We want to sell a matched servo motor and drive online to small machine shops that retrofit mills, routers and feeders. They fit it themselves from a parcel, so damage in the post and "it doesn't work" returns would eat the margin. It has to survive a 0.8 m drop in its carton, and faults and settings must be readable and changeable without a computer. Plan on 12,000 sets a year at about $200 each to make.

The motor gives 1 kW at 2,000 rpm: 4.8 N m rated, 14.3 N m peak, 2,800 rpm top. The shaft takes 640 N sideways at mid-key and 343 N endways, either way, for 8,000 hours at rated speed. It must bolt to the standard 130 mm flange pattern: four 9 mm holes on a 145 mm circle, 110 h7 pilot, and a 22 h6 shaft whose tip stands 58 mm out from the flange face, with a 6 mm key. Keep it within 190 mm behind the flange and 130 mm above the shaft axis. It will see coolant mist and splashes. Axes are horizontal, so nothing has to be held with the power off. We need at least 8,000 position counts a turn.

The drive screws to a cabinet wall in 40 °C air, within 95 mm wide, 240 high and 160 deep. Supply is 200 to 230 V, three-phase; it should also run on one phase at reduced power. No finger may reach live terminals in use, and an emergency stop must not lose the position. Customers already own cables, so keep the MS3102A size 20 sockets on the motor (4 and 9 pins), and 50-way and 20-way MDR plus 8-way mini-DIN on the drive. The whole set should stay under 9.5 kg. We have machining, presswork, moulding, winding and board assembly, with outside firms for castings, forgings, extrusions, sheet metal, rubber and print.

## Design

## What the shaft and the parcel ask for

Power is 4.8 N m × 209 rad/s = 1.0 kW. The 640 N acts 48.5 mm ahead of the front bearing's middle, and the bearings are 88.5 mm apart. The rear one therefore carries 640 × 48.5 / 88.5 = 351 N and the front one 991 N.

For the parcel I assume 50 g inside the carton. That isn't in the model yet; its padding must give at least 800 / 50 = 16 mm. On a 1.7 kg rotor that is 1.7 × 50 × 9.81 = 834 N endways, more than twice the working thrust.

## Choices that set the layout

| Question | Taken | Rejected, and why |
|---|---|---|
| Motor type | Permanent magnets on the rotor | Unfanned induction: at about 6 kPa of air-gap shear it needs a 126 mm stack, and the motor grows to some 240 mm against 190 |
| Motor body | Sawn extrusion between two cast shields | One die-cast barrel: 1° of draft over 82 mm is 1.4 mm on the radius, all to be machined out of the bore |
| Place of the heat sink | Left side of the drive | Behind the boards: the power board, 112 × 172 mm, would lie across the drive. Cut to 88 mm wide to fit inside 95, it grows to 219 mm high and leaves about 10 mm at each end for shell, leads and wall screws |
| Cooling | Fins with a fan | Fins alone: carried out to the 95 mm limit they have about 0.16 m², or 1.25 K/W at 5 W/m²K, so the 61 W of rated load with braking takes the sink to about 116 °C |
| Feedback | Incremental encoder, separate control supply | Absolute encoder: dearer, and not needed while the control supply keeps the count |

## Torque from a 50 mm stack

The rotor is 63.6 mm across its glass band and runs in a 64.8 mm bore, a gap of 0.6 mm. Rated torque needs a shear of 4.8 / (2π × 0.0318² × 0.05) = 15 kPa.

Eight poles and twelve slots cog every 15°. Two rows of magnets are set off by 7.5°, half that period, which cancels the main ripple. One rotor sheet serves both rows: half the stack is turned over on its tab.

Twelve coils of 49 turns of 0.95 mm wire should give about 5.1 N m hot at 5.2 A and 14.4 N m at 15.5 A. Both margins are thin and must be tested; if either falls short, the stack must grow, for which 190 − 165 = 25 mm is free. The peak current's crest is 15.5 × √2 = 22 A, under the inverter module's 30 A, but that is for a 25 °C case. Its junction temperature on the hot sink has still to be worked out.

The stator is 0.2 mm larger than its 116 mm bore. At 200 °C the aluminium opens by about 0.49 mm, so the stack drops in. This pulls the housing's ends out of round, so their registers are turned afterwards, on the stator's bore.

## A rotor that cannot shift in the post

A 6205 in front clears the 22 mm shaft. A retainer plate and a circlip lock it both ways; the 2 mm plate's stress at 834 N is still to be calculated. A spring-loaded bearing alone, at 90 N, would let the rotor move at about 5 g. The rear 6204 floats on that 90 N washer.

A forward pull adds to the washer: 343 + 90 = 433 N. The front bearing's equivalent load is 0.56 × 991 + 1.7 × 433 = 1,291 N. With a 14 kN rating it lasts (14,000 / 1,291)³ = 1,275 million turns, or 10,600 h.

Bending at the front bearing is 640 × 48.5 = 31 N m, about 20 MPa in the 25 mm journal and in the circlip groove. Trebled for the notch that is 60 MPa, against a fatigue limit near 250 MPa for C45. At peak torque the key carries 1,300 N on 2.5 × 34 mm, or 15 MPa. A soft cap covers shaft and key in transit.

The encoder's hub sits on a ground taper, with shims under its wings to take up the lengths. Its 2,500 lines give 10,000 counts.

## Corners, splashes and sockets

The body is a cross with 80 mm arms, so a 13 mm M8 screw head passes the corners with about 2 mm to spare. Grooves in the same extrusion add cooling surface.

A lip seal closes the shaft, and 1.5 mm O-rings in 1.15 mm grooves close both shields. Flat gaskets under the cover, the box and the sockets are squeezed from 1 to 0.8 mm.

## A drive that is a stack on its side

The inverter has pins on two sides, so its board must lie parallel to the heat sink. Sockets and terminals face forward from board edges. Hence sink, power board and control board stand side by side, the boards 30 mm apart.

A 60 mm fan is sunk in the fins between inverter and bridge. I estimate 0.7 K/W and 31 W of losses: 40 + 31 × 0.7 = 62 °C at rated load, and 83 °C with 30 W of braking. A thermistor trips the drive at 90 °C.

Two terminals feed the control supply ahead of the mains contactor, so an emergency stop leaves the count alive. Five digits and four keys show faults and change settings. Each terminal's wire leaves through a slot 6.8 mm wide at its mouth, too narrow for a 12 mm finger.

On its catch alone, the door over the terminals would open to a pull of the hand, so a screw at each end holds it. The teeth between the wire slots reach up to its back: a 4 mm finger grip there would let it be bent open between the screws. Only a screwdriver opens it. The screws come right out, so two spares should go with the set; the parts list has none yet.

## Pieces at 12,000 sets a year

| Pieces | Material | Process, and what it asks |
|---|---|---|
| Front shield | A356 | Gravity die casting; 1.1 mm of stock, turned after painting |
| Rear shield, encoder cover, connector box | A380 | Die casting; draft and cored walls, 0.6 mm of stock |
| Housing | 6063-T6 | Extrusion; one constant section |
| Stator and rotor sheets | M400-50A | Stamping from strip with bonding varnish |
| Shaft | C45 | Turned, milled, ground |
| Balance rings; bearing retainer | 5052; DC01 | Stamping; flat blanks |
| Winding end plates; shaft cap | PBT-GF30; LDPE | Injection moulding |
| Heat sink | A380 | Die casting; tapered fins, seats milled |
| Shell, front cover, door | PC-ABS V0 | Injection moulding; slides for hooks |
| Keypad | Silicone | Pressed in a mould |
| Overlay, window; insulating sheet | PC; PC V0 | Cut from film |
| Gaskets; labels | NBR; PET | Steel-rule die |
| Three boards | FR4 | Etched, placed, soldered |

Bearings, seal, encoder, magnets, sockets, semiconductors, fan and braking resistor are bought.

## Leads

Each phase lead makes one turn inside the connector box, so the socket can be lifted for soldering. The resistor's and display's leads pass between live and safe circuits in insulating sleeves, and each is tied down. The two grommets are slit, so fan and resistor can be changed with their plugs on.

## Building and mending

The motor goes together from the front shield backwards: bearing, retainer, rotor, circlip, seal, wound housing, rear shield, encoder, cover, sockets. Direct current holds the rotor while the encoder's body is turned in its slots until commutation track U switches.

In the drive, fan and resistor go on the sink first. The power board follows with its semiconductors soldered on; holes in the board let a driver reach their screws. Then come control board, shell and front. The power board comes out the same way.

## Check against the brief

| Target | Verdict |
|---|---|
| 4.8 and 14.3 N m; 2,000 and 2,800 rpm | To be tested |
| 8,000 h at full shaft load | Bearings met by calculation: 10,600 h; shaft seal to be tested |
| Flange, pilot, shaft, key, sockets | Met: four 9 mm holes on 145 mm, 110 h7 pilot, 6 mm key; shaft tip 58 mm out, the outer 51 mm of it at 22 h6; all five socket types as asked, on motor and drive |
| Motor 190 mm long, 130 mm above axis | Met: 165 and 117.8 mm, without the cables' plugs |
| Drive 95 × 240 × 160 mm | Met: 82.2 × 209 × 141.1 mm, over label and keys, without the cables' plugs |
| Set under 9.5 kg | Estimated 8.3 kg; to be weighed |
| 8,000 counts a turn | Met: 10,000 |
| Three-phase and one-phase supply | Provided for; about half power on one phase; to be tested |
| Position kept through a stop | Met while the control supply stays on |
| Finger safety | Met: the door is screwed shut, and between teeth 11 mm apart and 3.6 mm wide at the tip no opening takes more than 11 − 3.6 = 7.4 mm, against a 12 mm finger |
| Faults and settings without a computer | Provided for by digits and keys; the firmware is to be tested |
| 40 °C air, coolant, 0.8 m drop | To be tested |
| 12,000 a year | Not shown: the processes are tooled, but the hours for 1,000 sets a month must be worked out |
| $200 | Not costed; served by the incremental encoder, extruded housing, castings and stampings; the parts list must be priced |

Three weak spots remain. After shimming, the encoder may still be about 0.14 mm out endways, of the 0.25 mm it takes. A 343 N push rearward overcomes the washer and adds the end play at the front bearing, to be worked out before release. A test of the power board from 15 V alone does not try the rectifier, the control supply module or the inverter's power side, so these need a test from the mains before shipping. Long or frequent braking needs an external resistor, for which there are terminals.

design.py (build123d, millimetres) builds the pieces and their assembly, and ends with product, the parts list, where each made piece names the folder of its shop programs. Its other words: bodies: what moves as one, the first standing still; joins: how the copies of a body hold; joints: a tree, each at 0 in the pose drawn; loose: taken away before the rest moves; stops: copies that meet at the end of a range; cables: drawn only; order: each copy with the way it comes from, and how far; show: about six seconds of the product at work; stands: false if it is held, hung or bolted down; mounted: what a wall, door or bench holds; limbs: a latch, tab or flap that bends as part of its piece; yearly: how many are made in a year; spec: the ratings, loads, sizes and flows of such a product; drives: what moves each axis; tools: tool points with their payload; tolerances: datums, sizes and fits that matter, by piece. Part 1 of 4:

FILE: design.py
"""1 kW AC servo motor of the 130 mm frame, with its 230 V drive."""

import functools
import math

from build123d import *


# ---------------------------------------------------------------- motor sizes
# Motor coordinates: z along the shaft, from the flange face to the rear; y up.
FRAME = 130
FLANGE_CORNER_D = 165
EAR_T = 14
MOUNT_PCD, MOUNT_D, MOUNT_CHAMFER = 145, 9, 0.6  # standard flange of the 130 frame, for M8 screws
PILOT_D, PILOT_H = 110, 6  # h7
POCKET_R0, POCKET_R1, POCKET_DEPTH, POCKET_RIB = 25, 49.5, 5, 12
ARM_HALF, NOTCH_START = 40, 49.5  # the body's cross section: half an arm, and where the corner's diagonal begins
TIE_X, TIE_Y = 33.5, 58  # the M6 screws that hold the shields
TIE_CLEAR_D, TIE_HEAD_D, TIE_HEAD_DEPTH, TIE_THREAD = 6.6, 11, 6.5, 15
HOUSING_Z, HOUSING_L, HOUSING_HALF = 24, 82, 64.5
REAR_Z, REAR_T = HOUSING_Z + HOUSING_L, 11
STOCK, SHIELD_STOCK = 0.6, 1.1  # left for machining on pressure die castings, and on the front shield, which is poured
DRAFT = math.tan(math.radians(1))
EDGE_BREAK = 0.3  # on the shields' cut edges that a hand can reach

GROOVE_W, GROOVE_PITCH, GROOVE_COUNT, GROOVE_ROOT_R, GROOVE_DEEPEST = 3.2, 6, 12, 61, 9
TOP_GROOVES, SCORE_X, SCORE_W = (21.5, 27), 34.5, 1.6
EXTRUDED_BORE, HOUSING_BORE = 112.6, 116
FRONT_REGISTER, REAR_REGISTER = 114, 117  # H7/js6 on the shields' spigots; turned true to the stator's bore once that is shrunk in
SPIGOT_L, SPIGOT_WALL = 5, 4
SPIGOT_BORE, SPIGOT_BORE_Z = 108, 25  # the front spigot is bored 1.5 mm clear of the insulator's cheeks
O_CORD, O_GROOVE_W, O_GROOVE_DEPTH, O_GROOVE_AT = 1.5, 2, 1.15, 1.2

SEAL_D, SEAL_W, SEAL_Z, SEAL_STOP_D, SEAL_GRIP = 40, 7, -0.8, 37, 0.045
FRONT_BEARING, FRONT_BEARING_Z = (25, 52, 15), 8  # 6205: bore, outside, width
REAR_BEARING, REAR_BEARING_Z = (20, 47, 14), 97  # 6204
WAVE_H, SHIELD_WEB, REAR_SHAFT_HOLE, REAR_POCKET, REAR_CORING = 2.2, 4.5, 14, 4.5, (35.5, 48)
RETAINER_R, RETAINER_ANGLES = 31, (90, 210, 330)
RETAINER_OD, RETAINER_ID, RETAINER_T, RETAINER_NIP, RETAINER_THREAD = 73, 44, 2, 0.25, 12
RETAINER_Z = FRONT_BEARING_Z + FRONT_BEARING[2]
CLEAR = {3: 3.4, 4: 4.5}
PITCH = {3: 0.5, 4: 0.7, 6: 1}

STACK_Z, SHEET_T, SHEETS = 38, 0.5, 100
STACK_L = SHEET_T * SHEETS
STATOR_BORE = 64.8
STATOR_OD = HOUSING_BORE + 0.2  # shrink fit, made with the housing at 200 C: in the widest H7 bore it grips up to 145 C
STATOR_NOTCH = (4.1, 2.3)  # clocks the stack in the bonding, winding and shrinking fixtures
SLOTS, TOOTH_W, TOOTH_NECK, TOOTH_ROOT, TOOTH_TIP_R, SLOT_MOUTH, SLOT_CORNER = 12, 9.5, 34.8, 50.5, 33.6, 2.6, 0.4
INSULATOR_OD, END_PLATE_T, END_WALL_H, INNER_WALL_H, CHEEK_T, LINER_T, LINER_MOUTH = 110, 2.5, 9, 5.5, 1.9, 0.25, 3.4
TOOTH_CROWN, CROWN_WALL = 1.5, 2  # height and wall thickness of the crown on each tooth, which the 0.95 mm wire is bent over
LINER_L = STACK_L + 2 * END_PLATE_T
COIL_R0, COIL_R1, NEEDLE_LANE = 35.2, 50.1, 2.4  # 49 turns of 0.95 mm wire fill 52% of 77 mm2; a 2 mm needle runs between the coils
POLES, SKEW, MAGNET_T, MAGNET_EDGE, MAGNET_SPAN, BAND_T = 8, 7.5, 4, 1.5, 38, 0.3
ROTOR_OD, ROTOR_BORE, ROTOR_HOLE_D, ROTOR_HOLE_R = 55, 30, 5.5, 21.2
PIP_W, PIP_H, PUNCH_R = 3.1, 0.9, 0.3  # pips on the rotor sheets space the magnets
SPLINE_W, SPLINE_FLOOR, TAB_PLAY = 4, 13.2, 0.1  # a groove along the rotor seat clocks the sheets by their tab
BALANCE_OD, BALANCE_T = 60, 3

SHAFT_D, SHAFT_OUT, SHAFT_STEP_Z = 22, 58, -PILOT_H - 1  # h6; a hub on the shoulder runs clear of the pilot
COLLAR_D, KNURL_D, REAR_SHOULDER_D, NECK_D = 33, ROTOR_BORE + 0.08, 26, 12
CIRCLIP_D, CIRCLIP_T, CIRCLIP_SLOT = 23.9, 1.2, 1.3  # DIN 471, 25 x 1.2
CIRCLIP_WALL_Z = FRONT_BEARING_Z - CIRCLIP_T - 0.05  # the widest bearing and the thickest ring just go in
RELIEF_W, RELIEF_DEPTH = 2, 0.25
TAPER_Z, TAPER_L, TAPER_D = 120, 10, 9  # 1:10 for the encoder's hub
NECK_Z = TAPER_Z - 1  # the shoulder that the taper is ground from
KEY_W, KEY_L, KEY_FROM_TIP, KEYWAY_DEPTH, KEY_ANGLE = 6, 40, 5, 3.5, 160  # DIN 6885 A
KEYWAY_W = KEY_W - 0.03  # 6 P9, the tight seat
KEY_Z = -SHAFT_OUT + KEY_FROM_TIP + KEY_L / 2
TIP_THREAD, TIP_SINK_D, TAIL_THREAD, TAIL_SINK_D = 16, 8, 10, 5.4
CAP_L, CAP_WALL, CAP_PLAY, CAP_VENT_D = 50, 1.3, 0.2, 3
CAP_RIB_L, CAP_RIB_R, CAP_GRIP = 20, 0.8, 0.25  # three ribs grip the shaft

GASKET_T, GASKET_FITTED = 1, 0.8  # soft rubber, 50 Shore A
RIM_D, RIM_H, RIM_WALL, COVER_REGISTER, REGISTER_DEPTH = 98.9, 2.2, 3, 99.2, 2.5  # locates the encoder cover
ENCODER_D, ENCODER_H, ENCODER_LIFT, ENCODER_WING_R, ENCODER_HUB_D, ENCODER_THREAD = 36.8, 22.1, 4, 27.5, 14, 7
WING_W, WING_TRIM, WING_PAD, WING_PAD_H = 18, 10, (20, 33, -10, 10), 0.5  # arc slots let the encoder turn either way for phasing
HUB_FLATS, HUB_FLATS_L = 12, 3.5  # for a spanner, behind the encoder
WING_SHIM = (6, 3, 0.5)  # DIN 988: outside, bore, and the thickness at nominal sizes
DUST_CAP_D, DUST_CAP_H, DUST_CAP_WALL, DUST_CAP_SEAT = 20, 6.5, 1.2, 2.5  # it covers the hub once that is screwed on
ENCODER_LEAD_D, LEAD_CLIP_ANGLE, LEAD_CLIP_T, LEAD_CLIP_W, LEAD_CLIP_REACH = 3, 240, 1, 7, 7  # a P-clip on one of the rear shield's ribs
ENCODER_Z = REAR_Z + REAR_T
WING_Z = ENCODER_Z + WING_SHIM[2]
ENCODER_SCREW_Z = TAPER_Z + TAPER_L + 4
COVER_L, COVER_R, COVER_WALL, COVER_FLANGE_R, COVER_FLANGE_T = 48, 47, 3, 54, 5.5
COVER_SCREW_R, COVER_LUG_R, COVER_THREAD = 58, 4.3, 7.8
GASKET_RECESS = 2 * COVER_FLANGE_R + 0.4  # it leaves the lugs standing, which seat on the rear shield
PAD_W, PAD_TOP, PAD_T = 42, 57.5, 5.5
ENCODER_SOCKET_Z = 144
BOX_Z, BOX_W, BOX_H, BOX_WALL, BOX_CORNER = 95, 40, 29.5, 3, 3.5
BOX_Y = HOUSING_HALF + GASKET_FITTED
LEAD_HOLE_D, BUSH_BORE, BUSH_FLANGE, BOX_SCREW_X = 10, 8, (12, 1.2), 11
BOX_SPOT_D, BOX_SPOT_DEPTH, SERRATED_WASHER = 9, 0.3, (8, 4.3, 0.5)  # bare seats and DIN 6798 A washers earth the box
EARTH_AT, BOX_WINDOW = (-2, -11), (-7, 7, -15.7, 6.7, 4.5)  # the floor is open round the earth lug and the bush
SOCKET_FLANGE, SOCKET_FLANGE_T, SOCKET_HOLES = 38.1, 3.2, 29.4  # MS3102A, shell size 20
SOCKET_D, SOCKET_H, SOCKET_BORE, SOCKET_THREAD_PITCH = 31.75, 19, 27.6, 25.4 / 18  # 1 1/4-18 UNEF
SOCKET_BACK_D, SOCKET_BACK_L, SOCKET_CUP_L, SOCKET_HOLE_D, SOCKET_THREAD = 28, 8, 4, 29, 7.5
SOCKET_INSERT_D, SOCKET_INSERT_TOP, SOCKET_THREADS, POWER_PIN_R, SIGNAL_PIN_R = 25, 8, 11, 6, 8
SPRING_WASHER, LOCK_WASHER = (6.2, 3.1, 0.8), (7.6, 4.1, 0.9)  # DIN 127 B, M3 and M4: outside, bore, thickness
WASHER_D, WASHER_T, WING_T = 9, 0.8, 0.4
LUG_T, LUG_KNEE, LUG_H = 1.6, 6.4, 11.5
PLUG_GRIP = 0.02  # interference a side of plugs and inserts
NAMEPLATE, NAMEPLATE_Z, LABEL_T = (35, 48), 49.5, 0.2
STICKER, STICKER_AT = (9, 13), (58, 66)

# ---------------------------------------------------------------- drive sizes
# Drive coordinates: x to the right of the front's middle, y from the crown of the front to the rear, z up.
DRIVE_AT = (-96.5, -1, 0)
FRONT_W, FRONT_H, FRONT_D, FRONT_WALL, FACE_T, CROWN_R = 60, 204, 21, 2, 2.2, 226
INSIDE_R = 1  # where the mouldings' walls meet
OVERLAY_W, OVERLAY_Z0, OVERLAY_Z1, FILM_T = 49, 154, 194.5, 0.5
WINDOW_W, WINDOW_H, WINDOW_Z = 39, 13, 182.5
DIGITS, DIGIT_PITCH, DISPLAY_H = 5, 7.8, 6.3
KEYS_Z, KEYS_H, KEYS_INNER, KEYS_OUTER, KEYS_WEB, KEYS_PROUD = 168, 8, 10, 22.3, 1.8, 0.6
SWITCH_X, SWITCH_H = (-17, -5.3, 5.3, 17), 5
KEYPAD_Y, KEYPAD_T, KEYPAD_W, KEYPAD_H, PLUNGER_GAP = 3.5, 1, 49, 10.6, 0.25
LAMP_X, LAMP_Z, LAMP_D = 17, 160.5, 2.2
BAY_Z0, BAY_Z1 = 10, 143  # terminal bay and socket well
WELL_X0, WELL_X1, WELL_DEPTH = 3.5, 24.5, 4
DIN_X, DIN_Z, DIN_W, DIN_FACE = 14, (132, 118), 14, 4.5  # mini-DIN, 8 ways
MDR_X, MDR_FACE, MDR_W, LOCK_D = 15, 5.5, 9.6, 2.8  # MDR, 1.27 mm pitch
MDR = {50: 80, 20: 31.5}  # ways: height of the middle
DOOR_T, DOOR_GAP, DOOR_RIB_PITCH, DOOR_RIB_H = 1.8, 0.4, 4.4, 0.3  # it hinges on its rounded right edge; once its screws are out, a blade in a wire slot lifts the left one
TERMINAL_NAMES = "L1C L2C R S T P P1 PC U V W".split()  # from the top: control supply, mains, braking resistor, motor
TERMINALS, TERMINAL_PITCH, TERMINAL_Z, TERMINAL_PIN_Y = len(TERMINAL_NAMES), 11, 78, 27
HINGE_X, HINGE_Y, HINGE_D, HINGE_L, DOOR_LIP_Y, DOOR_LIP_MARGIN = -4.9, 4.6, 3, 7, 2.8, 7.5
CLIP_BORE, CLIP_MOUTH, CLIP_L, CLIP_ARM = HINGE_D + 0.3, HINGE_D - 0.5, 6, 1  # both arms give
COMB_Y, WIRE_SLOT_W, WIRE_SLOT_LEAD, WIRE_NOTCH_Y = 5, 6, 0.4, 15  # the left wall leaves no grip behind the door, and passes one lug to each terminal but no finger
CATCH_Z, CATCH_Y, CATCH_W, CATCH_T, CATCH_BEAD, CATCH_BARB = TERMINAL_Z + TERMINAL_PITCH / 2, 11, 3.8, 0.9, 1.5, 0.5  # on a tooth of the comb
DOOR_SEAT_Y, DOOR_SCREWS = 4, [(-24, BAY_Z0 + 4), (-24, BAY_Z1 - 4)]  # one at each end, so that only a tool opens the door
HOOK_X, HOOK_W, HOOK_Y0, HOOK_Y1, BARB = (-13, 13), 8, 15, 18, 0.6

SEAM = 0.3
SHELL_Y0, SHELL_X0, SHELL_REAR_H, SHELL_WALL, SHELL_RIM_WALL = FRONT_D + SEAM, -23.5, 209, 2.3, 1.75
LIP_Y, LIP_ROOT_Y, LIP_T, LIP_X0 = 13, 23, 1.8, -19
SCOOP_Y, SCOOP_R0, SCOOP_R1, SCOOP_OUT, SCOOP_RUN, SCOOP_BLEND = 51, 9.5, 18.5, (1, 3), 20, 1.2  # it ends parallel, 6 mm clear of the wall screws
VENT_Y0, VENT_PITCH, VENT_W, VENT_COUNT, VENT_LONG, VENT_MIDDLE = 32, 6.4, 3.2, 15, 4, 103.5
VENT_TOPS, VENT_TOP_LAST, VENT_BARS, VENT_BAR, VENT_SHORT_END = (195, 195, 191, 189.5), 186, (162.7, 128.5), 3.4, 148.5
FIELD_DEPTH, FIELD_Y0, FIELD_Y1, PANEL_Y0, PANEL_Z1 = 0.5, 27.5, 127.5, 56.5, 145
TOP_VENT_X = (-13, 9)
RATING_LABEL, RATING_LABEL_AT = (59, 40), (91, 118)
LUG_Y, LUG_W, LUG_LAND = (45, 115), 12, 1.2
SHELL_SCREW, CUP_D, CUP_FLOOR = (121, 88), 7, 2

SINK_X0, SINK_X1, SLAB_X, TRAY_X, TRAY_Y0, SEAT_X, THERMAL_PAD_T = -25, -21, -27.5, -23.5, 32, -21.5, 0.2
PACKAGE_X = SEAT_X + THERMAL_PAD_T
FIN_X, FIN_Y0, FIN_PITCH, FIN_COUNT, FIN_ROOT, FIN_TIP, FIN_Z0, FIN_Z1 = -52, 28.5, 8.5, 13, 3.2, 1.9, 17, 187
PLATE_X0, PLATE_X1, PLATE_Y0, PLATE_Y1, PLATE_Z0, PLATE_Z1, PLATE_CORNER = -32.5, 27.5, 137, 140.5, 0.5, 207.5, 2  # its top lies under the shell's
PLATE_DRAFT = math.tan(math.radians(0.8))
WALL_XS, WALL_ZS, WALL_HOLE_D = (-27.5, 22.5), (5, 203), 5.5  # for M5 socket screws
WALL_HOLES = [(x, z) for x in WALL_XS for z in WALL_ZS]
HEAD_RELIEF_X, HEAD_RELIEF_Y, HEAD_RELIEF_H = -23, 122, 13  # the heat sink's wall is set back beside the left screws' heads
RESISTOR, RESISTOR_AT, RESISTOR_HOLES, RESISTOR_FOOT = (30, 100, 13), (117.5, 100), 90, 1.5
GROMMET_PANEL, GROMMET_LIP_T = 1.5, 1.8
FAN_GROMMET, FAN_GROMMET_AT = (6, 3, 9), (100, 6.5)  # hole, bore, lips; in a notch of the lower edge, which the shell's wall closes
RESISTOR_GROMMET, RESISTOR_GROMMET_AT = (16, 5, 19), (RESISTOR_AT[0], 37)  # at the foot of the resistor's bay, deep in the fins; its hole passes the plug
RESISTOR_GROMMET_X = SLAB_X + GROMMET_PANEL
SLEEVE_D, SLEEVE_BORE, TIE_W, TIE_T = 5.5, 4.5, 2.5, 1  # sleeves and ties on the two leads that pass between the live and the safe side
FAN_AT, FAN_X, FAN_W, FAN_T, FAN_HOLES, GUARD_T = (62.5, 85), -37.5, 60, 10, 50, 1.2  # sunk in the fins, it blows on the slab between inverter and bridge
FAN_BORE, FAN_HUB, FAN_STRUT_T, FAN_BLADES = 57, 29, 2, 7
THERMISTOR_AT, THERMISTOR_T = (83.75, 50.5), 0.8  # beside the inverter's seat, midway between two fins
EARTH_SCREWS, SINK_BOSS_X = [(37, 10.5), (54, 10.5)], -16.5  # one for the earth core of the mains, one for the motor's

BOARD_T, STANDOFF_L, STANDOFF_FLATS, CONTROL_X, DISPLAY_Y = 1.6, 30, 5.5, 20.5, 10
POWER_X = CONTROL_X - STANDOFF_L  # the power board's parts side
POST_X, POST_D, POST_THREAD, SEAT_THREAD = POWER_X - BOARD_T, 7, 7.5, 6
POWER_BOARD = (22, 134, 16, 188)  # y0, y1, z0, z1
CONTROL_TOP, CONTROL_PLUG_AT, DISPLAY_PLUG_AT, TIE_TAB_Z = 148, (48, 141), (0, 155), 162
TIE_TAB = [(7, CONTROL_TOP), (5, TIE_TAB_Z - 4.5), (SLEEVE_D / 2, TIE_TAB_Z - 2), (SLEEVE_D / 2, TIE_TAB_Z + 2), (4.5, TIE_TAB_Z + 3.5), (4.5, TIE_TAB_Z + 5.5)]  # half width, z; the display's lead is tied to its neck
CONTROL_OUTLINE = [(6.5, 11), (80, 11), (108, 16), (114, 16), (114, 96), (62, CONTROL_TOP),  # the slant keeps over 8 mm from the link capacitors' cans
                   *[(CONTROL_PLUG_AT[0] + y, z) for y, z in TIE_TAB], *[(CONTROL_PLUG_AT[0] - y, z) for y, z in reversed(TIE_TAB)], (6.5, CONTROL_TOP)]
DISPLAY_BOARD = (54, 150, 199.5)  # width, z0, z1
CONTROL_POSTS = [(39, 22), (109, 22), (109, 90), (65, 138.5), (27.5, 143)]
SCREEN_POSTS = [CONTROL_POSTS[0], CONTROL_POSTS[-1]]  # their standoffs earth the cable screens
PLAIN_POSTS = [(27.5, 183), (97, 184)]
POSTS = [*CONTROL_POSTS, SHELL_SCREW, *PLAIN_POSTS]
DISPLAY_SCREWS = [(x, z) for x in (-23, 23) for z in (154, 195.5)]
INVERTER_AT, INVERTER_HOLES, PACKAGE_T = (62.5, 50.5), 39.3, 5.4  # SDIP-25L
INVERTER_CONTROL_PINS = (0, 2.35, 5.95, 8.3, 10.65, 14.25, 16.6, 20.2, 22.55, 24.9, 28.5, 30.85, 34.45, 36.8, 39.15, 41.5)
INVERTER_POWER_PINS = (41.45, 36.75, 32.05, 27.35, 20.85, 14.35, 9.65, 4.95, 0.25)
INVERTER_ROWS, INVERTER_PIN_1 = (11.77, -13.46), -20.85
BRIDGE_AT, BRIDGE_PINS, BRIDGE_PITCH = (88, 115.5), -18, 7.5  # GUFP
CHOPPER_AT, CHOPPER_PINS, CHOPPER_PITCH = (66.5, 86.5), -18.2, 5.45  # TO-247, with 13.8 mm of lead
# y0, y1, z, height
PACKAGES = {"inverter": (INVERTER_AT[0] - 11, INVERTER_AT[0] + 11, INVERTER_AT[1], 44.4), "bridge": (BRIDGE_AT[0] - 14.5, BRIDGE_AT[0] + 10.5, BRIDGE_AT[1], 35),
            "chopper": (CHOPPER_AT[0] - 14.7, CHOPPER_AT[0] + 6.2, CHOPPER_AT[1], 16)}
SEAT_SETBACK = 2  # the seats end under their packages, which keeps the leads over 3 mm from earthed metal
GRAPHITE_RIM, CHOPPER_PAD_RIM = -0.3, 2  # graphite conducts, and stays inside its seat; the insulating pad stands out round its package
SEATS = [((y0 + y1) / 2, z, y1 - y0 - 2 * SEAT_SETBACK, height) for y0, y1, z, height in PACKAGES.values()]  # y, z, width, height
SEAT_SCREWS = [*((INVERTER_AT[0], INVERTER_AT[1] + s * INVERTER_HOLES / 2) for s in (-1, 1)), BRIDGE_AT, CHOPPER_AT]
ACCESS_D = 6.2  # holes in the power board over these screws: it goes in and comes out with its semiconductors
STACKER_AT, RESISTOR_PLUG_AT, BUS_CAPACITORS = (109, 58), (37.5, 83), [(78.7, 168.7), (115.2, 168.7)]
SMALL_PLUGS = {"Thermistor": ((115, 37), 2), "Fan": ((125, 37), 3)}  # place on the power board, ways
CHARGE_LED_Y, PIPE_D, PIPE_COLLAR_D = 25.5, 3, 4.4  # the LED on the DC link lies behind the power board, and a light pipe shows it at the front
LEAD_WAYS, LEAD_PITCH, STACKER_ROWS, STACKER_PITCH, STACKER_SOCKET_H = 10, 2, 10, 2.54, 8.5
TERMINAL_X, TERMINAL_FLOOR_Y, TERMINAL_THREAD, BARRIER_H, CLAMP_W = -12, 13.5, 6.5, 5.8, 8.5
TERMINAL_ZS = [TERMINAL_Z - (k - (TERMINALS - 1) / 2) * TERMINAL_PITCH for k in range(TERMINALS)]
LINKED_ZS, LINK_T, LINK_W = [TERMINAL_ZS[TERMINAL_NAMES.index(name)] for name in ("P1", "PC")], 0.8, 8  # a link from P1 to PC puts the built-in resistor in circuit; it is taken out for an external one on P and PC


# ---------------------------------------------------------------- helpers
UP, DOWN = (Align.CENTER, Align.CENTER, Align.MIN), (Align.CENTER, Align.CENTER, Align.MAX)


def outline(points, plane=Plane.XY, radius=0):
    """A polygon on a plane, its corners rounded."""
    with BuildSketch(plane) as sketch:
        with BuildLine():
            Polyline(*points, close=True)
        make_face()
        if radius:
            fillet(sketch.vertices(), radius)
    return sketch.sketch


def panel(plane, u0, u1, v0, v1, radius=0, inset=0):
    """A rectangle on a plane, by its edges."""
    return outline([(u0 + inset, v0 + inset), (u1 - inset, v0 + inset), (u1 - inset, v1 - inset), (u0 + inset, v1 - inset)], plane, radius)


def disc(plane, at, d):
    with BuildSketch(plane) as sketch:
        with Locations(at):
            Circle(d / 2)
    return sketch.sketch


def taper(plane, at, d0, d1, length):
    """A drafted boss or pin on a plane, along its normal or, if the length is negative, against it."""
    with BuildPart() as cone:
        with Locations(plane.location * Pos(*at, length / 2)):
            Cone(*((d0 / 2, d1 / 2) if length > 0 else (d1 / 2, d0 / 2)), abs(length))
    return cone.part


def level(z):
    return Plane.XY.offset(z)


def side(x):
    """The plane at x, with y and z as its coordinates."""
    return Plane.YZ.offset(x)


def front(y):
    """The plane at y, with x and z as its coordinates."""
    return Plane.XZ.offset(-y)


def polar(r, angle):
    return r * math.cos(math.radians(angle)), r * math.sin(math.radians(angle))


def turned(point, angle):
    c, s = polar(1, angle)
    return point[0] * c - point[1] * s, point[0] * s + point[1] * c


def corners(x, y):
    return [(x, y), (-x, y), (-x, -y), (x, -y)]


def ring_section(r0, r1, z0, z1):
    return panel(Plane.XZ, r0, r1, z0, z1)


def drill_depth(d, thread):
    """Depth of the tap drill's full diameter under a blind thread."""
    return thread + 2 * PITCH[d]


@functools.cache
def tapped_hole(d, thread, through=0):
    """What drill and tap take out, down from z = 0: blind with a 140 degree point, or drilled on to a given depth."""
    r, deep = (d - PITCH[d]) / 2, through or drill_depth(d, thread)
    with BuildPart() as hole:
        revolve(outline([(0, 0), (d / 2, 0), (d / 2, -thread), (r, -thread), (r, -deep), (0, -deep - r * math.tan(math.radians(20)))], Plane.XZ), Axis.Z)
    return hole.part


def plain_ring(od, bore, length):
    with BuildPart() as ring:
        with BuildSketch():
            Circle(od / 2)
            Circle(bore / 2, mode=Mode.SUBTRACT)
        extrude(amount=length)
    return ring.part


TIE_SCREWS = corners(TIE_X, TIE_Y)
MOUNT_HOLES = [polar(MOUNT_PCD / 2, 45 + 90 * k) for k in range(4)]
RETAINER_SCREWS = [polar(RETAINER_R, a) for a in RETAINER_ANGLES]
COVER_SCREWS = [polar(COVER_SCREW_R, 45 + 90 * k) for k in range(4)]
ENCODER_SCREWS, LEAD_CLIP_SCREW = [(-ENCODER_WING_R, 0), (ENCODER_WING_R, 0)], polar(ENCODER_WING_R, LEAD_CLIP_ANGLE)
SOCKET_SCREWS = corners(SOCKET_HOLES / 2, SOCKET_HOLES / 2)
BOX_SCREWS = [(-BOX_SCREW_X, 0), (BOX_SCREW_X, 0)]


# ---------------------------------------------------------------- motor: shields and housing
def level_face(part, z):
    """The largest flat face at the height z."""
    return part.faces().filter_by(Plane.XY).filter_by_position(Axis.Z, z - 0.01, z + 0.01).sort_by(SortBy.AREA)[-1]


def flange_section(z, inset):
    with BuildSketch(level(z)) as sketch:
        Rectangle(FRAME - 2 * inset, FRAME - 2 * inset)
        Circle(FLANGE_CORNER_D / 2 - inset, mode=Mode.INTERSECT)
    return sketch.sketch


def notch_section(z, grow):
    """One of the four corners that are open behind the flange's ears."""
    arm, start, edge = ARM_HALF + grow, NOTCH_START + grow, HOUSING_HALF - 1.5
    return outline([(arm - 4, edge + 4), (arm, edge), (arm, start), (start, arm), (edge, arm), (edge + 4, arm - 4), (edge + 9, arm), (edge + 9, edge + 9), (arm, edge + 9)], level(z), 2)


def pocket_section(z, inset):
    """The upper of the three pockets in the pilot."""
    with BuildSketch(level(z)) as sketch:
        Circle(POCKET_R1 - inset)
        Circle(POCKET_R0 + inset, mode=Mode.SUBTRACT)
        apex = (POCKET_RIB / 2 + inset) / math.sin(math.radians(60))
        Polygon((0, apex), *[(x, y + apex) for x, y in (polar(FRAME, 30), polar(FRAME, 150))], align=None, mode=Mode.INTERSECT)
        fillet(sketch.vertices(), 2.2 - inset)
    return sketch.sketch


def rib_section(z, r0, r1, width):
    return panel(level(z), r0, r1, -width / 2, width / 2)


def spigot_profile(d, z, way):
    """A spigot of the outside diameter d from its shoulder at z: O-ring groove and lead-in."""
    r, g = d / 2, d / 2 - O_GROOVE_DEPTH
    steps = [(r, 0), (r, O_GROOVE_AT), (g, O_GROOVE_AT), (g, O_GROOVE_AT + O_GROOVE_W), (r, O_GROOVE_AT + O_GROOVE_W), (r, SPIGOT_L - 0.5), (r - 0.5, SPIGOT_L)]
    return [(a, z + way * b) for a, b in steps]


def register_profile(d, z, way):
    """The housing's seat for a spigot, from its end face at z: lead-in for the O-ring, bore, and a run-out."""
    r = d / 2
    return [(a, z + way * b) for a, b in ((r + 1, -0.9), (r, 0.9), (r, SPIGOT_L), (r - 0.8, SPIGOT_L + 0.8))]


def spigot_bore_profile():
    """The inside of the front spigot: lead-in, bore, and a run-out into the cast wall."""
    r, tip = SPIGOT_BORE / 2, HOUSING_Z + SPIGOT_L
    return [(r + 1.5, tip + 1), (r, tip - 0.5), (r, SPIGOT_BORE_Z), (r - 1.5, SPIGOT_BORE_Z - 1.5)]


@functools.cache
def front_shield_casting():
    stock = SHIELD_STOCK
    back, tip, boss = HOUSING_Z + stock, HOUSING_Z + SPIGOT_L + stock, RETAINER_Z - RETAINER_NIP + stock
    floor, room, spigot = -PILOT_H + POCKET_DEPTH + SHIELD_WEB, SPIGOT_BORE / 2 - stock, FRONT_REGISTER / 2 + stock
    bore, seal, stop = FRONT_BEARING[1] / 2 - stock, SEAL_D / 2 - stock, SEAL_STOP_D / 2 - stock
    with BuildPart() as notch:
        loft([notch_section(EAR_T, 0.5), notch_section(back + 1, 0.1)], ruled=True)
    with BuildPart() as pocket:
        loft([pocket_section(-PILOT_H, 0), pocket_section(-PILOT_H + POCKET_DEPTH, 0.7)], ruled=True)
        fillet(pocket.faces().sort_by(Axis.Z)[-1].edges(), 0.9)
    with BuildPart() as rib:
        loft([rib_section(floor - 1, RETAINER_R, room + 1, 4.4), rib_section(EAR_T, RETAINER_R, room + 1, 3.2)], ruled=True)
        with Locations((RETAINER_R, 0, floor - 1)):
            Cone(4.9, 4.1, boss - floor + 1, align=UP)
    with BuildPart() as coring:  # behind the outer ribs
        loft([panel(level(-PILOT_H + 4), 33.5, 50, -1.9, 1.9, 1.5), panel(level(floor + 0.5), 33, 50.5, -2.4, 2.4, 2)], ruled=True)
    with BuildPart() as casting:
        loft([flange_section(-stock, -stock * DRAFT), flange_section(back, back * DRAFT)], ruled=True)
        with PolarLocations(0, 4):
            add(notch.part, mode=Mode.SUBTRACT)
        revolve(outline([(0, -PILOT_H), (PILOT_D / 2 + stock - 0.2, -PILOT_H), (PILOT_D / 2 + stock, -stock), (0, -stock)], Plane.XZ), Axis.Z)
        revolve(outline([(0, back), (spigot, back), (spigot - 0.2, tip), (0, tip)], Plane.XZ), Axis.Z)
        with PolarLocations(0, 3):
            add(pocket.part, mode=Mode.SUBTRACT)
        hollow = [(0, tip), (room, tip), (room - 0.8, floor + 1.5), (room - 2.3, floor), (bore + 6.9, floor), (bore + 5.4, floor + 1.5), (bore + 4.6, boss), (bore + 0.2, boss),
                  (bore - 0.3, FRONT_BEARING_Z + stock), (stop + 0.1, FRONT_BEARING_Z + stock), (stop, SEAL_Z + SEAL_W - stock), (seal - 0.3, SEAL_Z + SEAL_W - stock), (seal + 0.2, -PILOT_H), (0, -PILOT_H)]
        revolve(outline(hollow, Plane.XZ), Axis.Z, mode=Mode.SUBTRACT)
        with PolarLocations(0, 3, RETAINER_ANGLES[0]):
            add(rib.part)
        with PolarLocations(0, 3, RETAINER_ANGLES[0] + 60):
            add(coring.part, mode=Mode.SUBTRACT)
        with Locations(*[(x, y, -stock) for x, y in MOUNT_HOLES]):
            Cone(MOUNT_D / 2 - stock - 0.5, MOUNT_D / 2 - stock, EAR_T + stock, align=UP, mode=Mode.SUBTRACT)
        with Locations(*[(x, y, -stock) for x, y in TIE_SCREWS]):
            Cone(TIE_HEAD_D / 2 - stock, TIE_HEAD_D / 2 - stock - 0.3, TIE_HEAD_DEPTH, align=UP, mode=Mode.SUBTRACT)
        with Locations(*[(x, y, back) for x, y in TIE_SCREWS]):
            Cone(TIE_CLEAR_D / 2 - stock - 0.5, TIE_CLEAR_D / 2 - stock, back - TIE_HEAD_DEPTH - 1, align=DOWN, mode=Mode.SUBTRACT)
    return casting.part


@functools.cache
def make_front_shield():
    """Origin: the middle of the flange face."""
    far, pilot, bore, seal, stop = FLANGE_CORNER_D, PILOT_D / 2, FRONT_BEARING[1] / 2, SEAL_D / 2, SEAL_STOP_D / 2
    tip, boss = HOUSING_Z + SPIGOT_L, RETAINER_Z - RETAINER_NIP
    with BuildPart() as shield:
        add(front_shield_casting())
        revolve(outline([(pilot - 1.5, -PILOT_H - 1), (pilot, -PILOT_H + 0.5), (pilot, 0), (far, 0), (far, -PILOT_H - 1)], Plane.XZ), Axis.Z, mode=Mode.SUBTRACT)
        revolve(outline([(far, HOUSING_Z), *spigot_profile(FRONT_REGISTER, HOUSING_Z, 1), (RETAINER_OD / 2 + 1, tip), (RETAINER_OD / 2 + 1, boss), (bore + 0.5, boss), (bore, boss - 0.5),
                         (bore, FRONT_BEARING_Z), (stop, FRONT_BEARING_Z), (stop, SEAL_Z + SEAL_W), (seal, SEAL_Z + SEAL_W), (seal, -PILOT_H + 0.5), (seal + 1.5, -PILOT_H - 1),
                         (0, -PILOT_H - 1), (0, tip + 2), (far, tip + 2)], Plane.XZ), Axis.Z, mode=Mode.SUBTRACT)
        revolve(outline([*spigot_bore_profile(), (RETAINER_OD / 2 + 1, tip + 1)], Plane.XZ), Axis.Z, mode=Mode.SUBTRACT)
        with Locations(*[Location((x, y, 0), (180, 0, 0)) for x, y in MOUNT_HOLES]):
            CounterSinkHole(MOUNT_D / 2, MOUNT_D / 2 + MOUNT_CHAMFER, counter_sink_angle=90)
        with Locations(*[Location((x, y, 0), (180, 0, 0)) for x, y in TIE_SCREWS]):
            CounterBoreHole(TIE_CLEAR_D / 2, TIE_HEAD_D / 2, TIE_HEAD_DEPTH)
            CounterSinkHole(TIE_CLEAR_D / 2, TIE_HEAD_D / 2 + EDGE_BREAK, counter_sink_angle=90)
        chamfer(level_face(shield, 0).outer_wire().edges(), EDGE_BREAK)
        with Locations(*[(x, y, boss) for x, y in RETAINER_SCREWS]):
            add(tapped_hole(4, RETAINER_THREAD, boss + PILOT_H), mode=Mode.SUBTRACT)
    return shield.part


def cross_points(grow=0.0):
    """The body's cross section, without grooves."""
    half, arm, start = HOUSING_HALF + grow, ARM_HALF + grow, NOTCH_START + grow
    return [turned(p, 90 * k) for k in range(4) for p in ((half, arm), (start, arm), (arm, start), (arm, half))]


@functools.cache
def housing_section():
    def root(offset):
        return max(math.sqrt(GROOVE_ROOT_R**2 - (abs(offset) - GROOVE_W / 2) ** 2), HOUSING_HALF - GROOVE_DEEPEST)

    sides = [(k - (GROOVE_COUNT - 1) / 2) * GROOVE_PITCH for k in range(GROOVE_COUNT)]
    grooves = [(root(v), v, GROOVE_W, 0) for v in sides]
    grooves += [(root(v), s * v, GROOVE_W, 90) for v in TOP_GROOVES for s in (-1, 1)] + [(HOUSING_HALF - 1, s * SCORE_X, SCORE_W, 90) for s in (-1, 1)]
    with BuildSketch() as section:
        add(outline(cross_points(), radius=2))
        for foot, offset, width, angle in grooves:
            with PolarLocations(0, 2, angle):
                add(panel(Plane.XY, foot, FRAME, offset - width / 2, offset + width / 2, width / 3), mode=Mode.SUBTRACT)
    return section.sketch


@functools.cache
def make_housing():
    """Origin: the middle of the front end."""
    raw, bore, shoulder = EXTRUDED_BORE / 2, HOUSING_BORE / 2, STACK_Z - HOUSING_Z
    top = Plane(origin=(0, HOUSING_HALF, BOX_Z - HOUSING_Z), x_dir=(1, 0, 0), z_dir=(0, 1, 0))
    with BuildPart() as housing:
        extrude(housing_section(), HOUSING_L)
        revolve(outline([(0, 0), (raw, 0), (raw, shoulder), (bore, shoulder), (bore, HOUSING_L), (0, HOUSING_L)], Plane.XZ), Axis.Z, mode=Mode.SUBTRACT)
        for register in (register_profile(FRONT_REGISTER, 0, 1), register_profile(REAR_REGISTER, HOUSING_L, -1)):
            revolve(outline([(0, register[0][1]), *register, (0, register[-1][1])], Plane.XZ), Axis.Z, mode=Mode.SUBTRACT)
        with Locations(*[Location((x, y, z), (flip, 0, 0)) for x, y in TIE_SCREWS for z, flip in ((0, 180), (HOUSING_L, 0))]):
            add(tapped_hole(6, TIE_THREAD), mode=Mode.SUBTRACT)
        with Locations(top):  # under the connector box
            Hole(LEAD_HOLE_D / 2, 12)
            with Locations(*BOX_SCREWS, (-EARTH_AT[0], -EARTH_AT[1])):
                Hole(2, 12)
    return housing.part


WIDE_POCKET, NARROW_POCKET, POCKET_INNER = ARM_HALF - 2.3, TIE_X - TIE_HEAD_D / 2 - 1.8, COVER_FLANGE_R + 1  # half widths, and the inner radius
REAR_POCKETS = {0: WIDE_POCKET, 180: WIDE_POCKET, 270: NARROW_POCKET}  # by angle, those that open to the rear


def rear_pocket_section(z, inset, half, inner):
    """Coring of one arm of the rear shield, outside the radius inner."""
    with BuildSketch(level(z)) as sketch:
        add(panel(Plane.XY, NOTCH_START - 2, HOUSING_HALF - 2.3, -half, half, 0, inset))
        Circle(inner + inset, mode=Mode.SUBTRACT)
        fillet(sketch.vertices(), 1.5 - inset)
    return sketch.sketch


@functools.cache
def rear_shield_casting():
    back, tip, boss, well = REAR_T + STOCK, -SPIGOT_L - STOCK, REAR_BEARING_Z - REAR_Z - STOCK, REAR_T - WING_PAD_H
    seat = REAR_BEARING_Z - REAR_Z + REAR_BEARING[2] + WAVE_H
    room, spigot, bore, rim = REAR_REGISTER / 2 - SPIGOT_WALL, REAR_REGISTER / 2 + STOCK, REAR_BEARING[1] / 2 - STOCK, RIM_D / 2
    with BuildPart() as rib:
        loft([rib_section(seat + 1, bore + 3, room + 1, 3.8), rib_section(2, bore + 3, room + 1, 3.1)], ruled=True)
    with BuildPart() as casting:
        loft([outline(cross_points(0.5), level(-STOCK), 2.5), outline(cross_points(0.2), level(back), 2.2)], ruled=True)
        revolve(outline([(0, tip), (spigot - 0.2, tip), (spigot, -STOCK), (0, -STOCK)], Plane.XZ), Axis.Z)
        revolve(outline([(0, back), (rim + STOCK, back), (rim + STOCK - 0.1, back + RIM_H), (0, back + RIM_H)], Plane.XZ), Axis.Z)
        revolve(outline([(0, well), (rim - RIM_WALL - 0.3, well), (rim - RIM_WALL, back + RIM_H), (0, back + RIM_H)], Plane.XZ), Axis.Z, mode=Mode.SUBTRACT)
        with PolarLocations(0, 2):  # seats of the encoder's wings
            add(loft([panel(level(well), *WING_PAD, 2.2, -0.2), panel(level(back), *WING_PAD, 2)], ruled=True, mode=Mode.PRIVATE))
        revolve(outline([(0, tip), (room, tip), (room - 0.6, seat - 1.5), (room - 2.1, seat), (0, seat)], Plane.XZ), Axis.Z, mode=Mode.SUBTRACT)
        revolve(outline([(0, boss), (bore + 4.6, boss), (bore + 5.3, seat - 1.5), (bore + 6.8, seat), (0, seat)], Plane.XZ), Axis.Z)
        with PolarLocations(0, 6):
            add(rib.part)
        with Locations(*[(x, y, seat) for x, y in (*ENCODER_SCREWS, LEAD_CLIP_SCREW)]):
            Cone(3.5, 3.9, seat + 1, align=DOWN)
        revolve(outline([(0, boss), (bore + 0.2, boss), (bore - 0.3, seat - STOCK), (REAR_SHAFT_HOLE / 2 - 0.4, seat - STOCK), (REAR_SHAFT_HOLE / 2 - 0.7, REAR_T), (0, REAR_T)], Plane.XZ), Axis.Z, mode=Mode.SUBTRACT)
        with Locations(*[(x, y, back) for x, y in TIE_SCREWS]):
            Cone(TIE_HEAD_D / 2 - 0.8, TIE_HEAD_D / 2 - 0.4, TIE_HEAD_DEPTH, align=DOWN, mode=Mode.SUBTRACT)
        add([taper(level(back), at, 2.8, 2.2, -COVER_THREAD) for at in COVER_SCREWS], mode=Mode.SUBTRACT)
        add([taper(level(back), at, 3.6, 2.8, -REAR_POCKET - 3) for at in corners(*REAR_CORING)], mode=Mode.SUBTRACT)
        # pockets outside the seals: the top arm's opens to the housing, since the cover's gasket lies on its back
        floor = REAR_T - REAR_POCKET
        for angle, half, inner, mouth in (*[(*pocket, POCKET_INNER, back) for pocket in REAR_POCKETS.items()], (90, NARROW_POCKET, spigot + 0.3, -STOCK)):
            with Locations(Rot(0, 0, angle)):
                add(loft([rear_pocket_section(mouth, 0, half, inner), rear_pocket_section(floor, 0.4, half, inner)], ruled=True, mode=Mode.PRIVATE), mode=Mode.SUBTRACT)
    return casting.part


@functools.cache
def make_rear_shield():
    """Origin: the middle of the face that meets the housing."""
    far, bore, rim, hole = FLANGE_CORNER_D, REAR_BEARING[1] / 2, RIM_D / 2, REAR_SHAFT_HOLE / 2
    boss, top = REAR_BEARING_Z - REAR_Z, REAR_T + RIM_H
    seat = boss + REAR_BEARING[2] + WAVE_H
    with BuildPart() as shield:
        add(rear_shield_casting())
        revolve(outline([(far, 0), *spigot_profile(REAR_REGISTER, 0, -1), (bore + 12, -SPIGOT_L), (bore + 12, boss), (bore + 0.5, boss), (bore, boss + 0.5), (bore, seat), (hole, seat),
                         (hole, REAR_T + 1), (0, REAR_T + 1), (0, boss - 2), (far, boss - 2)], Plane.XZ), Axis.Z, mode=Mode.SUBTRACT)
        revolve(outline([(far, REAR_T), (rim, REAR_T), (rim, top - 0.5), (rim - 0.5, top), (0, top), (0, top + 1), (far, top + 1)], Plane.XZ), Axis.Z, mode=Mode.SUBTRACT)
        extrude(disc(level(REAR_T), (0, 0), RIM_D - 4 * RIM_WALL), RIM_H, mode=Mode.SUBTRACT)
        gasket_face = level_face(shield, REAR_T)
        chamfer([edge for wire in (gasket_face.outer_wire(), *gasket_face.inner_wires().sort_by(SortBy.LENGTH)[-1 - len(REAR_POCKETS):-1]) for edge in wire.edges()], EDGE_BREAK)
        with Locations(*[(x, y, REAR_T) for x, y in TIE_SCREWS]):
            CounterBoreHole(TIE_CLEAR_D / 2, TIE_HEAD_D / 2, TIE_HEAD_DEPTH)
            CounterSinkHole(TIE_CLEAR_D / 2, TIE_HEAD_D / 2 + EDGE_BREAK, counter_sink_angle=90)
        with Locations(*[(x, y, REAR_T) for x, y in COVER_SCREWS]):
            add(tapped_hole(4, COVER_THREAD), mode=Mode.SUBTRACT)
        with Locations(*[(x, y, REAR_T) for x, y in (*ENCODER_SCREWS, LEAD_CLIP_SCREW)]):
            add(tapped_hole(3, ENCODER_THREAD), mode=Mode.SUBTRACT)
    return shield.part


def cover_section(z, r, width, top, blend):
    """A circle with the socket's pad on top."""
    with BuildSketch(level(z)) as sketch:
        Circle(r)
        Rectangle(width, top, align=(Align.CENTER, Align.MIN))
        fillet(sketch.vertices().filter_by(lambda v: v.Y > r / 2), blend)
    return sketch.sketch


def cover_flange_section(z, inset, top):
    with BuildSketch(level(z)) as sketch:
        Circle(COVER_FLANGE_R - inset)
        Rectangle(PAD_W + 4 - 2 * inset, top - inset, align=(Align.CENTER, Align.MIN))
        with PolarLocations(0, 2, 45, 180):
            SlotCenterToCenter(2 * COVER_SCREW_R, 2 * (COVER_LUG_R - inset))
    return sketch.sketch


def cover_room_section(z, inset):
    return cover_section(z, COVER_R - COVER_WALL - 0.3 - inset, PAD_W - 2 * (COVER_WALL + inset), PAD_TOP - PAD_T - inset / 2, 1.2)


@functools.cache
def encoder_cover_casting():
    lean, top = COVER_L * DRAFT, PAD_TOP + STOCK
    with BuildPart() as room:
        loft([cover_room_section(-STOCK, 0), cover_room_section(COVER_L - COVER_WALL, lean * 1.3)], ruled=True)
        fillet(room.faces().sort_by(Axis.Z)[-1].edges(), 1)
    with BuildPart() as casting:
        loft([cover_section(0, COVER_R, PAD_W, top + 0.2, 3), cover_section(COVER_L, COVER_R - lean, PAD_W - 2 * lean, top - 0.4, 3)], ruled=True)
        fillet(casting.faces().sort_by(Axis.Z)[-1].edges(), 1.5)
        loft([cover_flange_section(-STOCK, 0, top + 0.5), cover_flange_section(COVER_FLANGE_T, 0.2, top + 0.5)], ruled=True)
        add(room.part, mode=Mode.SUBTRACT)
    return casting.part


@functools.cache
def make_encoder_cover():
    """Origin: on the axis, in the plane that the lugs seat on."""
    pad = Plane(origin=(0, PAD_TOP, ENCODER_SOCKET_Z - ENCODER_Z), x_dir=(1, 0, 0), z_dir=(0, 1, 0))
    with BuildPart() as cover:
        add(encoder_cover_casting())
        split(bisect_by=Plane.XY, keep=Keep.TOP)
        split(bisect_by=pad, keep=Keep.BOTTOM)
        Cylinder(COVER_REGISTER / 2, REGISTER_DEPTH, align=UP, mode=Mode.SUBTRACT)
        with BuildSketch():
            Circle(GASKET_RECESS / 2)
            Rectangle(PAD_W + 6, PAD_TOP + 1, align=(Align.CENTER, Align.MIN))
        extrude(amount=GASKET_FITTED, mode=Mode.SUBTRACT)
        with Locations(*COVER_SCREWS):
            Hole(CLEAR[4] / 2)
        with Locations(pad):
            Hole(SOCKET_HOLE_D / 2, PAD_T + 2)
            with Locations(*SOCKET_SCREWS):
                Hole(1.5, PAD_T + 1.5)
    return cover.part


def box_room_section(z, inset):
    half = BOX_W / 2 - BOX_WALL - 0.4 - inset
    with BuildSketch(level(z)) as sketch:
        Rectangle(2 * half, 2 * half)
        for x, y in SOCKET_SCREWS:
            with Locations((x + math.copysign(3, x), y + math.copysign(3, y))):
                RectangleRounded(12 + 2 * inset, 12 + 2 * inset, 3 + inset, mode=Mode.SUBTRACT)
        fillet(sketch.vertices().filter_by(lambda v: max(abs(v.X), abs(v.Y)) > half - 0.01), 1)
    return sketch.sketch


@functools.cache
def connector_box_casting():
    half, top = BOX_W / 2, BOX_H + STOCK
    with BuildPart() as casting:
        loft([panel(level(-STOCK), -half, half, -half, half, BOX_CORNER), panel(level(top), -half, half, -half, half, BOX_CORNER - 0.55, 0.55)], ruled=True)
        loft([box_room_section(BOX_WALL, 0.8), box_room_section(top, 0)], ruled=True, mode=Mode.SUBTRACT)
        loft([panel(level(-STOCK), *BOX_WINDOW, 0.2), panel(level(BOX_WALL), *BOX_WINDOW)], ruled=True, mode=Mode.SUBTRACT)
    return casting.part


@functools.cache
def make_connector_box():
    """Origin: the middle of the underside."""
    with BuildPart() as box:
        add(connector_box_casting())
        split(bisect_by=Plane.XY, keep=Keep.TOP)
        split(bisect_by=level(BOX_H), keep=Keep.BOTTOM)
        with Locations(*[(x, y, BOX_WALL) for x, y in BOX_SCREWS]):
            Cylinder(BOX_SPOT_D / 2, BOX_SPOT_DEPTH, align=DOWN, mode=Mode.SUBTRACT)
            Hole(CLEAR[4] / 2)
        with Locations(*[(x, y, BOX_H) for x, y in SOCKET_SCREWS]):
            add(tapped_hole(3, SOCKET_THREAD), mode=Mode.SUBTRACT)
    return box.part

def make_bearing_retainer():
    with BuildPart() as retainer:
        add(plain_ring(RETAINER_OD, RETAINER_ID, RETAINER_T))
        with Locations(*RETAINER_SCREWS):
            Hole(CLEAR[4] / 2)
    return retainer.part


def make_cover_gasket():
    with BuildPart() as gasket:
        with BuildSketch():
            Circle(COVER_FLANGE_R - 0.3)
            add(panel(Plane.XY, -PAD_W / 2 - 2, PAD_W / 2 + 2, 0, PAD_TOP, 1, 0.3))
            Circle(RIM_D / 2 + 0.3, mode=Mode.SUBTRACT)
        extrude(amount=GASKET_T)
    return gasket.part


def make_box_gasket():
    """It lies on the housing, which ends under the box. Two washers lie in it as stops."""
    with BuildPart() as gasket:
        with BuildSketch() as sketch:
            add(panel(Plane.XY, -BOX_W / 2, BOX_W / 2, -BOX_W / 2, REAR_Z - BOX_Z, BOX_CORNER, 0.3))
            add(panel(Plane.XY, *BOX_WINDOW), mode=Mode.SUBTRACT)
            with Locations(*BOX_SCREWS):
                Circle(WASHER_D / 2 + 0.3, mode=Mode.SUBTRACT)
            fillet(sketch.vertices().filter_by(lambda v: abs(v.X) < BOX_SCREW_X and abs(v.Y) < WASHER_D / 3), 0.5)
        extrude(amount=GASKET_T)
    return gasket.part


def make_socket_gasket():
    with BuildPart() as gasket:
        with BuildSketch():
            RectangleRounded(SOCKET_FLANGE + 0.5, SOCKET_FLANGE + 0.5, 3)
            Circle(SOCKET_HOLE_D / 2, mode=Mode.SUBTRACT)
            with Locations(*SOCKET_SCREWS):
                Circle(1.55, mode=Mode.SUBTRACT)
        extrude(amount=GASKET_T)
    return gasket.part


def label(width, height):
    with BuildPart() as film:
        with BuildSketch():
            RectangleRounded(width, height, 1.5)
        extrude(amount=LABEL_T)
    return film.part


def make_nameplate():
    return label(*NAMEPLATE)


def make_rating_label():
    return label(*RATING_LABEL)


def make_inspection_sticker():
    with BuildPart() as film:
        with BuildSketch():
            Ellipse(STICKER[0] / 2, STICKER[1] / 2)
        extrude(amount=LABEL_T)
    return film.part


# ---------------------------------------------------------------- motor: stator and rotor
def slot_side():
    """One side of the slot about +x, from the mouth to the apex."""
    half = 180 / SLOTS
    neck, root = turned((TOOTH_NECK, -TOOTH_W / 2), half), turned((TOOTH_ROOT, -TOOTH_W / 2), half)
    return [(TOOTH_TIP_R, SLOT_MOUTH / 2), neck, root, (TOOTH_ROOT / math.cos(math.radians(half)), 0)]


def both_sides(points):
    return [*points, *[(x, -y) for x, y in reversed(points) if y]]


def slot_points():
    return both_sides([(STATOR_BORE / 2 - 2, SLOT_MOUTH / 2), *slot_side()])


SLOT_ANGLES = [(k + 0.5) * 360 / SLOTS for k in range(SLOTS)]


def make_stator_lamination():
    width, depth = STATOR_NOTCH
    with BuildPart() as sheet:
        with BuildSketch():
            Circle(STATOR_OD / 2)
            Circle(STATOR_BORE / 2, mode=Mode.SUBTRACT)
            with PolarLocations(0, SLOTS, SLOT_ANGLES[0]):
                add(outline(slot_points(), radius=SLOT_CORNER), mode=Mode.SUBTRACT)
            add(panel(Plane.XY, -width / 2, width / 2, STATOR_OD / 2 - depth, STATOR_OD, SLOT_CORNER), mode=Mode.SUBTRACT)
        extrude(amount=SHEET_T)
    return sheet.part


@functools.cache
def make_stator_insulator():
    """End plate. Origin: the middle of the face on the stack. The slot liners reach through it."""
    back, top, core = TOOTH_ROOT + 0.1, END_PLATE_T + TOOTH_CROWN, TOOTH_W / 2 - CROWN_WALL
    with BuildPart() as cheeks:  # they keep the end turns on the tooth; the outer one's back is round, as the spigot that it enters
        for r0, half, height in ((COIL_R0 - CHEEK_T, 6.5, INNER_WALL_H), (back, 9, END_WALL_H)):
            loft([panel(level(END_PLATE_T), r0, r0 + CHEEK_T, -half, half), panel(level(END_PLATE_T + height), r0, r0 + CHEEK_T, -half, half, 0, 0.15)], ruled=True)
        with Locations((0, 0, END_PLATE_T)):
            Cone(back + CHEEK_T + 0.1, back + CHEEK_T - 0.05, END_WALL_H, align=UP, mode=Mode.INTERSECT)
    with BuildPart() as ridge:
        extrude(panel(side(COIL_R0 - 0.5), -TOOTH_W / 2, TOOTH_W / 2, 0, top), back - COIL_R0 + 1, dir=(1, 0, 0))
        fillet(ridge.faces().sort_by(Axis.Z)[-1].edges().filter_by(Axis.X), TOOTH_CROWN)
        split(bisect_by=level(END_PLATE_T), keep=Keep.TOP)
    with BuildPart() as coring:
        loft([panel(level(z), COIL_R0, back, -core, core, 1, lead) for z, lead in ((0, 0), (top - CROWN_WALL, 0.1))], ruled=True)
    with BuildPart() as insulator:
        with BuildSketch():
            Circle(INSULATOR_OD / 2)
            Circle(STATOR_BORE / 2 + 0.1, mode=Mode.SUBTRACT)
            with PolarLocations(0, SLOTS, SLOT_ANGLES[0]):
                add(outline(slot_points(), radius=SLOT_CORNER), mode=Mode.SUBTRACT)
        extrude(amount=END_PLATE_T)
        with PolarLocations(0, SLOTS):
            add(cheeks.part)
            add(ridge.part)
            add(coring.part, mode=Mode.SUBTRACT)
    return insulator.part


def make_slot_liner():
    """One fold of paper, unbroken through the stack and both end plates. Origin: on the motor's axis, in the middle of the stack."""
    with BuildPart() as liner:
        with BuildSketch():
            wall = add(outline(both_sides(slot_side()), radius=SLOT_CORNER))
            add(offset(wall, -LINER_T, mode=Mode.PRIVATE), mode=Mode.SUBTRACT)
            Rectangle(2 * COIL_R0, LINER_MOUTH, mode=Mode.SUBTRACT)
        extrude(amount=LINER_L / 2, both=True)
    return liner.part


def make_slot_resin():
    with BuildPart() as resin:
        extrude(panel(Plane.XY, STATOR_BORE / 2 + 0.5, slot_side()[-1][0] - 0.7, -NEEDLE_LANE / 2, NEEDLE_LANE / 2), LINER_L / 2, both=True)
    return resin.part


COIL_CORE = (TOOTH_W + 2 * LINER_T, LINER_L + 2 * TOOTH_CROWN)


def coil_build(r):
    """Thickness of the winding at the radius r."""
    return r * math.tan(math.pi / SLOTS) - NEEDLE_LANE / 2 / math.cos(math.pi / SLOTS) - COIL_CORE[0] / 2


def make_stator_coil():
    """Origin: on the motor's axis, in the middle of the stack; the tooth lies along +x."""
    width, length = COIL_CORE
    with BuildPart() as coil:
        loft([panel(side(r), -width / 2, width / 2, -length / 2, length / 2, coil_build(r) + TOOTH_CROWN, -coil_build(r)) for r in (COIL_R0, COIL_R1)], ruled=True)
        extrude(panel(side(0), -width / 2, width / 2, -length / 2, length / 2, TOOTH_CROWN), STATOR_OD, mode=Mode.SUBTRACT)
    return coil.part


ROTOR_HOLES = [polar(ROTOR_HOLE_R, k * 360 / POLES) for k in range(POLES)]


def make_rotor_lamination():
    """The poles lie half the skew off the tab, so that the stack that is turned over sets its magnets off by the whole."""
    tab = (SPLINE_W - TAB_PLAY) / 2
    with BuildPart() as sheet:
        with BuildSketch():
            Circle(ROTOR_OD / 2)
            with PolarLocations(ROTOR_OD / 2, POLES, 180 / POLES + SKEW / 2):
                RectangleRounded(2 * PIP_H, PIP_W, PUNCH_R)
            Circle(ROTOR_BORE / 2, mode=Mode.SUBTRACT)
            add(panel(Plane.XY, SPLINE_FLOOR + 0.3, ROTOR_BORE / 2 + 1, -tab, tab, PUNCH_R))
            with Locations(*ROTOR_HOLES):
                Circle(ROTOR_HOLE_D / 2, mode=Mode.SUBTRACT)
        extrude(amount=SHEET_T)
    return sheet.part


def make_balance_ring():
    return plain_ring(BALANCE_OD, ROTOR_BORE, BALANCE_T)


def make_magnet():
    """Origin: on the motor's axis; the pole lies along +x."""
    r, half = ROTOR_OD / 2, MAGNET_SPAN / 2
    with BuildPart() as magnet:
        with BuildSketch():
            with BuildLine():
                ThreePointArc(polar(r, -half), (r, 0), polar(r, half))
                Line(polar(r, half), polar(r + MAGNET_EDGE, half))
                ThreePointArc(polar(r + MAGNET_EDGE, half), (r + MAGNET_T, 0), polar(r + MAGNET_EDGE, -half))
                Line(polar(r + MAGNET_EDGE, -half), polar(r, -half))
            make_face()
        extrude(amount=STACK_L / 2)
    return magnet.part


def make_magnet_band():
    return plain_ring(ROTOR_OD + 2 * (MAGNET_T + BAND_T), ROTOR_OD + 2 * MAGNET_T, STACK_L)


def shaft_profile():
    """(radius, z) from the tip to the tail, without grooves."""
    out, journal, collar, knurl, shoulder, rear, neck, taper = (d / 2 for d in (SHAFT_D, FRONT_BEARING[0], COLLAR_D, KNURL_D, REAR_SHOULDER_D, REAR_BEARING[0], NECK_D, TAPER_D))
    seat0, seat1, rear_end, tail = STACK_Z - BALANCE_T, STACK_Z + STACK_L + BALANCE_T + 1.5, REAR_BEARING_Z + REAR_BEARING[2] + 0.8, TAPER_Z + TAPER_L
    return [(out - 0.8, -SHAFT_OUT), (out, -SHAFT_OUT + 0.8), (out, SHAFT_STEP_Z), (journal - 0.6, SHAFT_STEP_Z), (journal, SHAFT_STEP_Z + 1.6), (journal, RETAINER_Z),
            (collar - 0.5, RETAINER_Z), (collar, RETAINER_Z + 0.5), (collar, seat0), (knurl, seat0), (knurl, seat1 - 1.5), (knurl - 0.5, seat1), (shoulder, seat1),
            (shoulder, REAR_BEARING_Z), (rear, REAR_BEARING_Z), (rear, rear_end - 0.8), (rear - 0.5, rear_end), (neck, rear_end), (neck, NECK_Z), (taper, NECK_Z),
            (taper, TAPER_Z), (taper - TAPER_L / 20, tail)]


# z of the front edge, width, root diameter
SHAFT_GROOVES = [(CIRCLIP_WALL_Z, CIRCLIP_SLOT, CIRCLIP_D), (RETAINER_Z - RELIEF_W, RELIEF_W, FRONT_BEARING[0] - 2 * RELIEF_DEPTH), (REAR_BEARING_Z, RELIEF_W, REAR_BEARING[0] - 2 * RELIEF_DEPTH)]
SPLINE_ENDS = (STACK_Z - 0.5, REAR_BEARING_Z - 1)
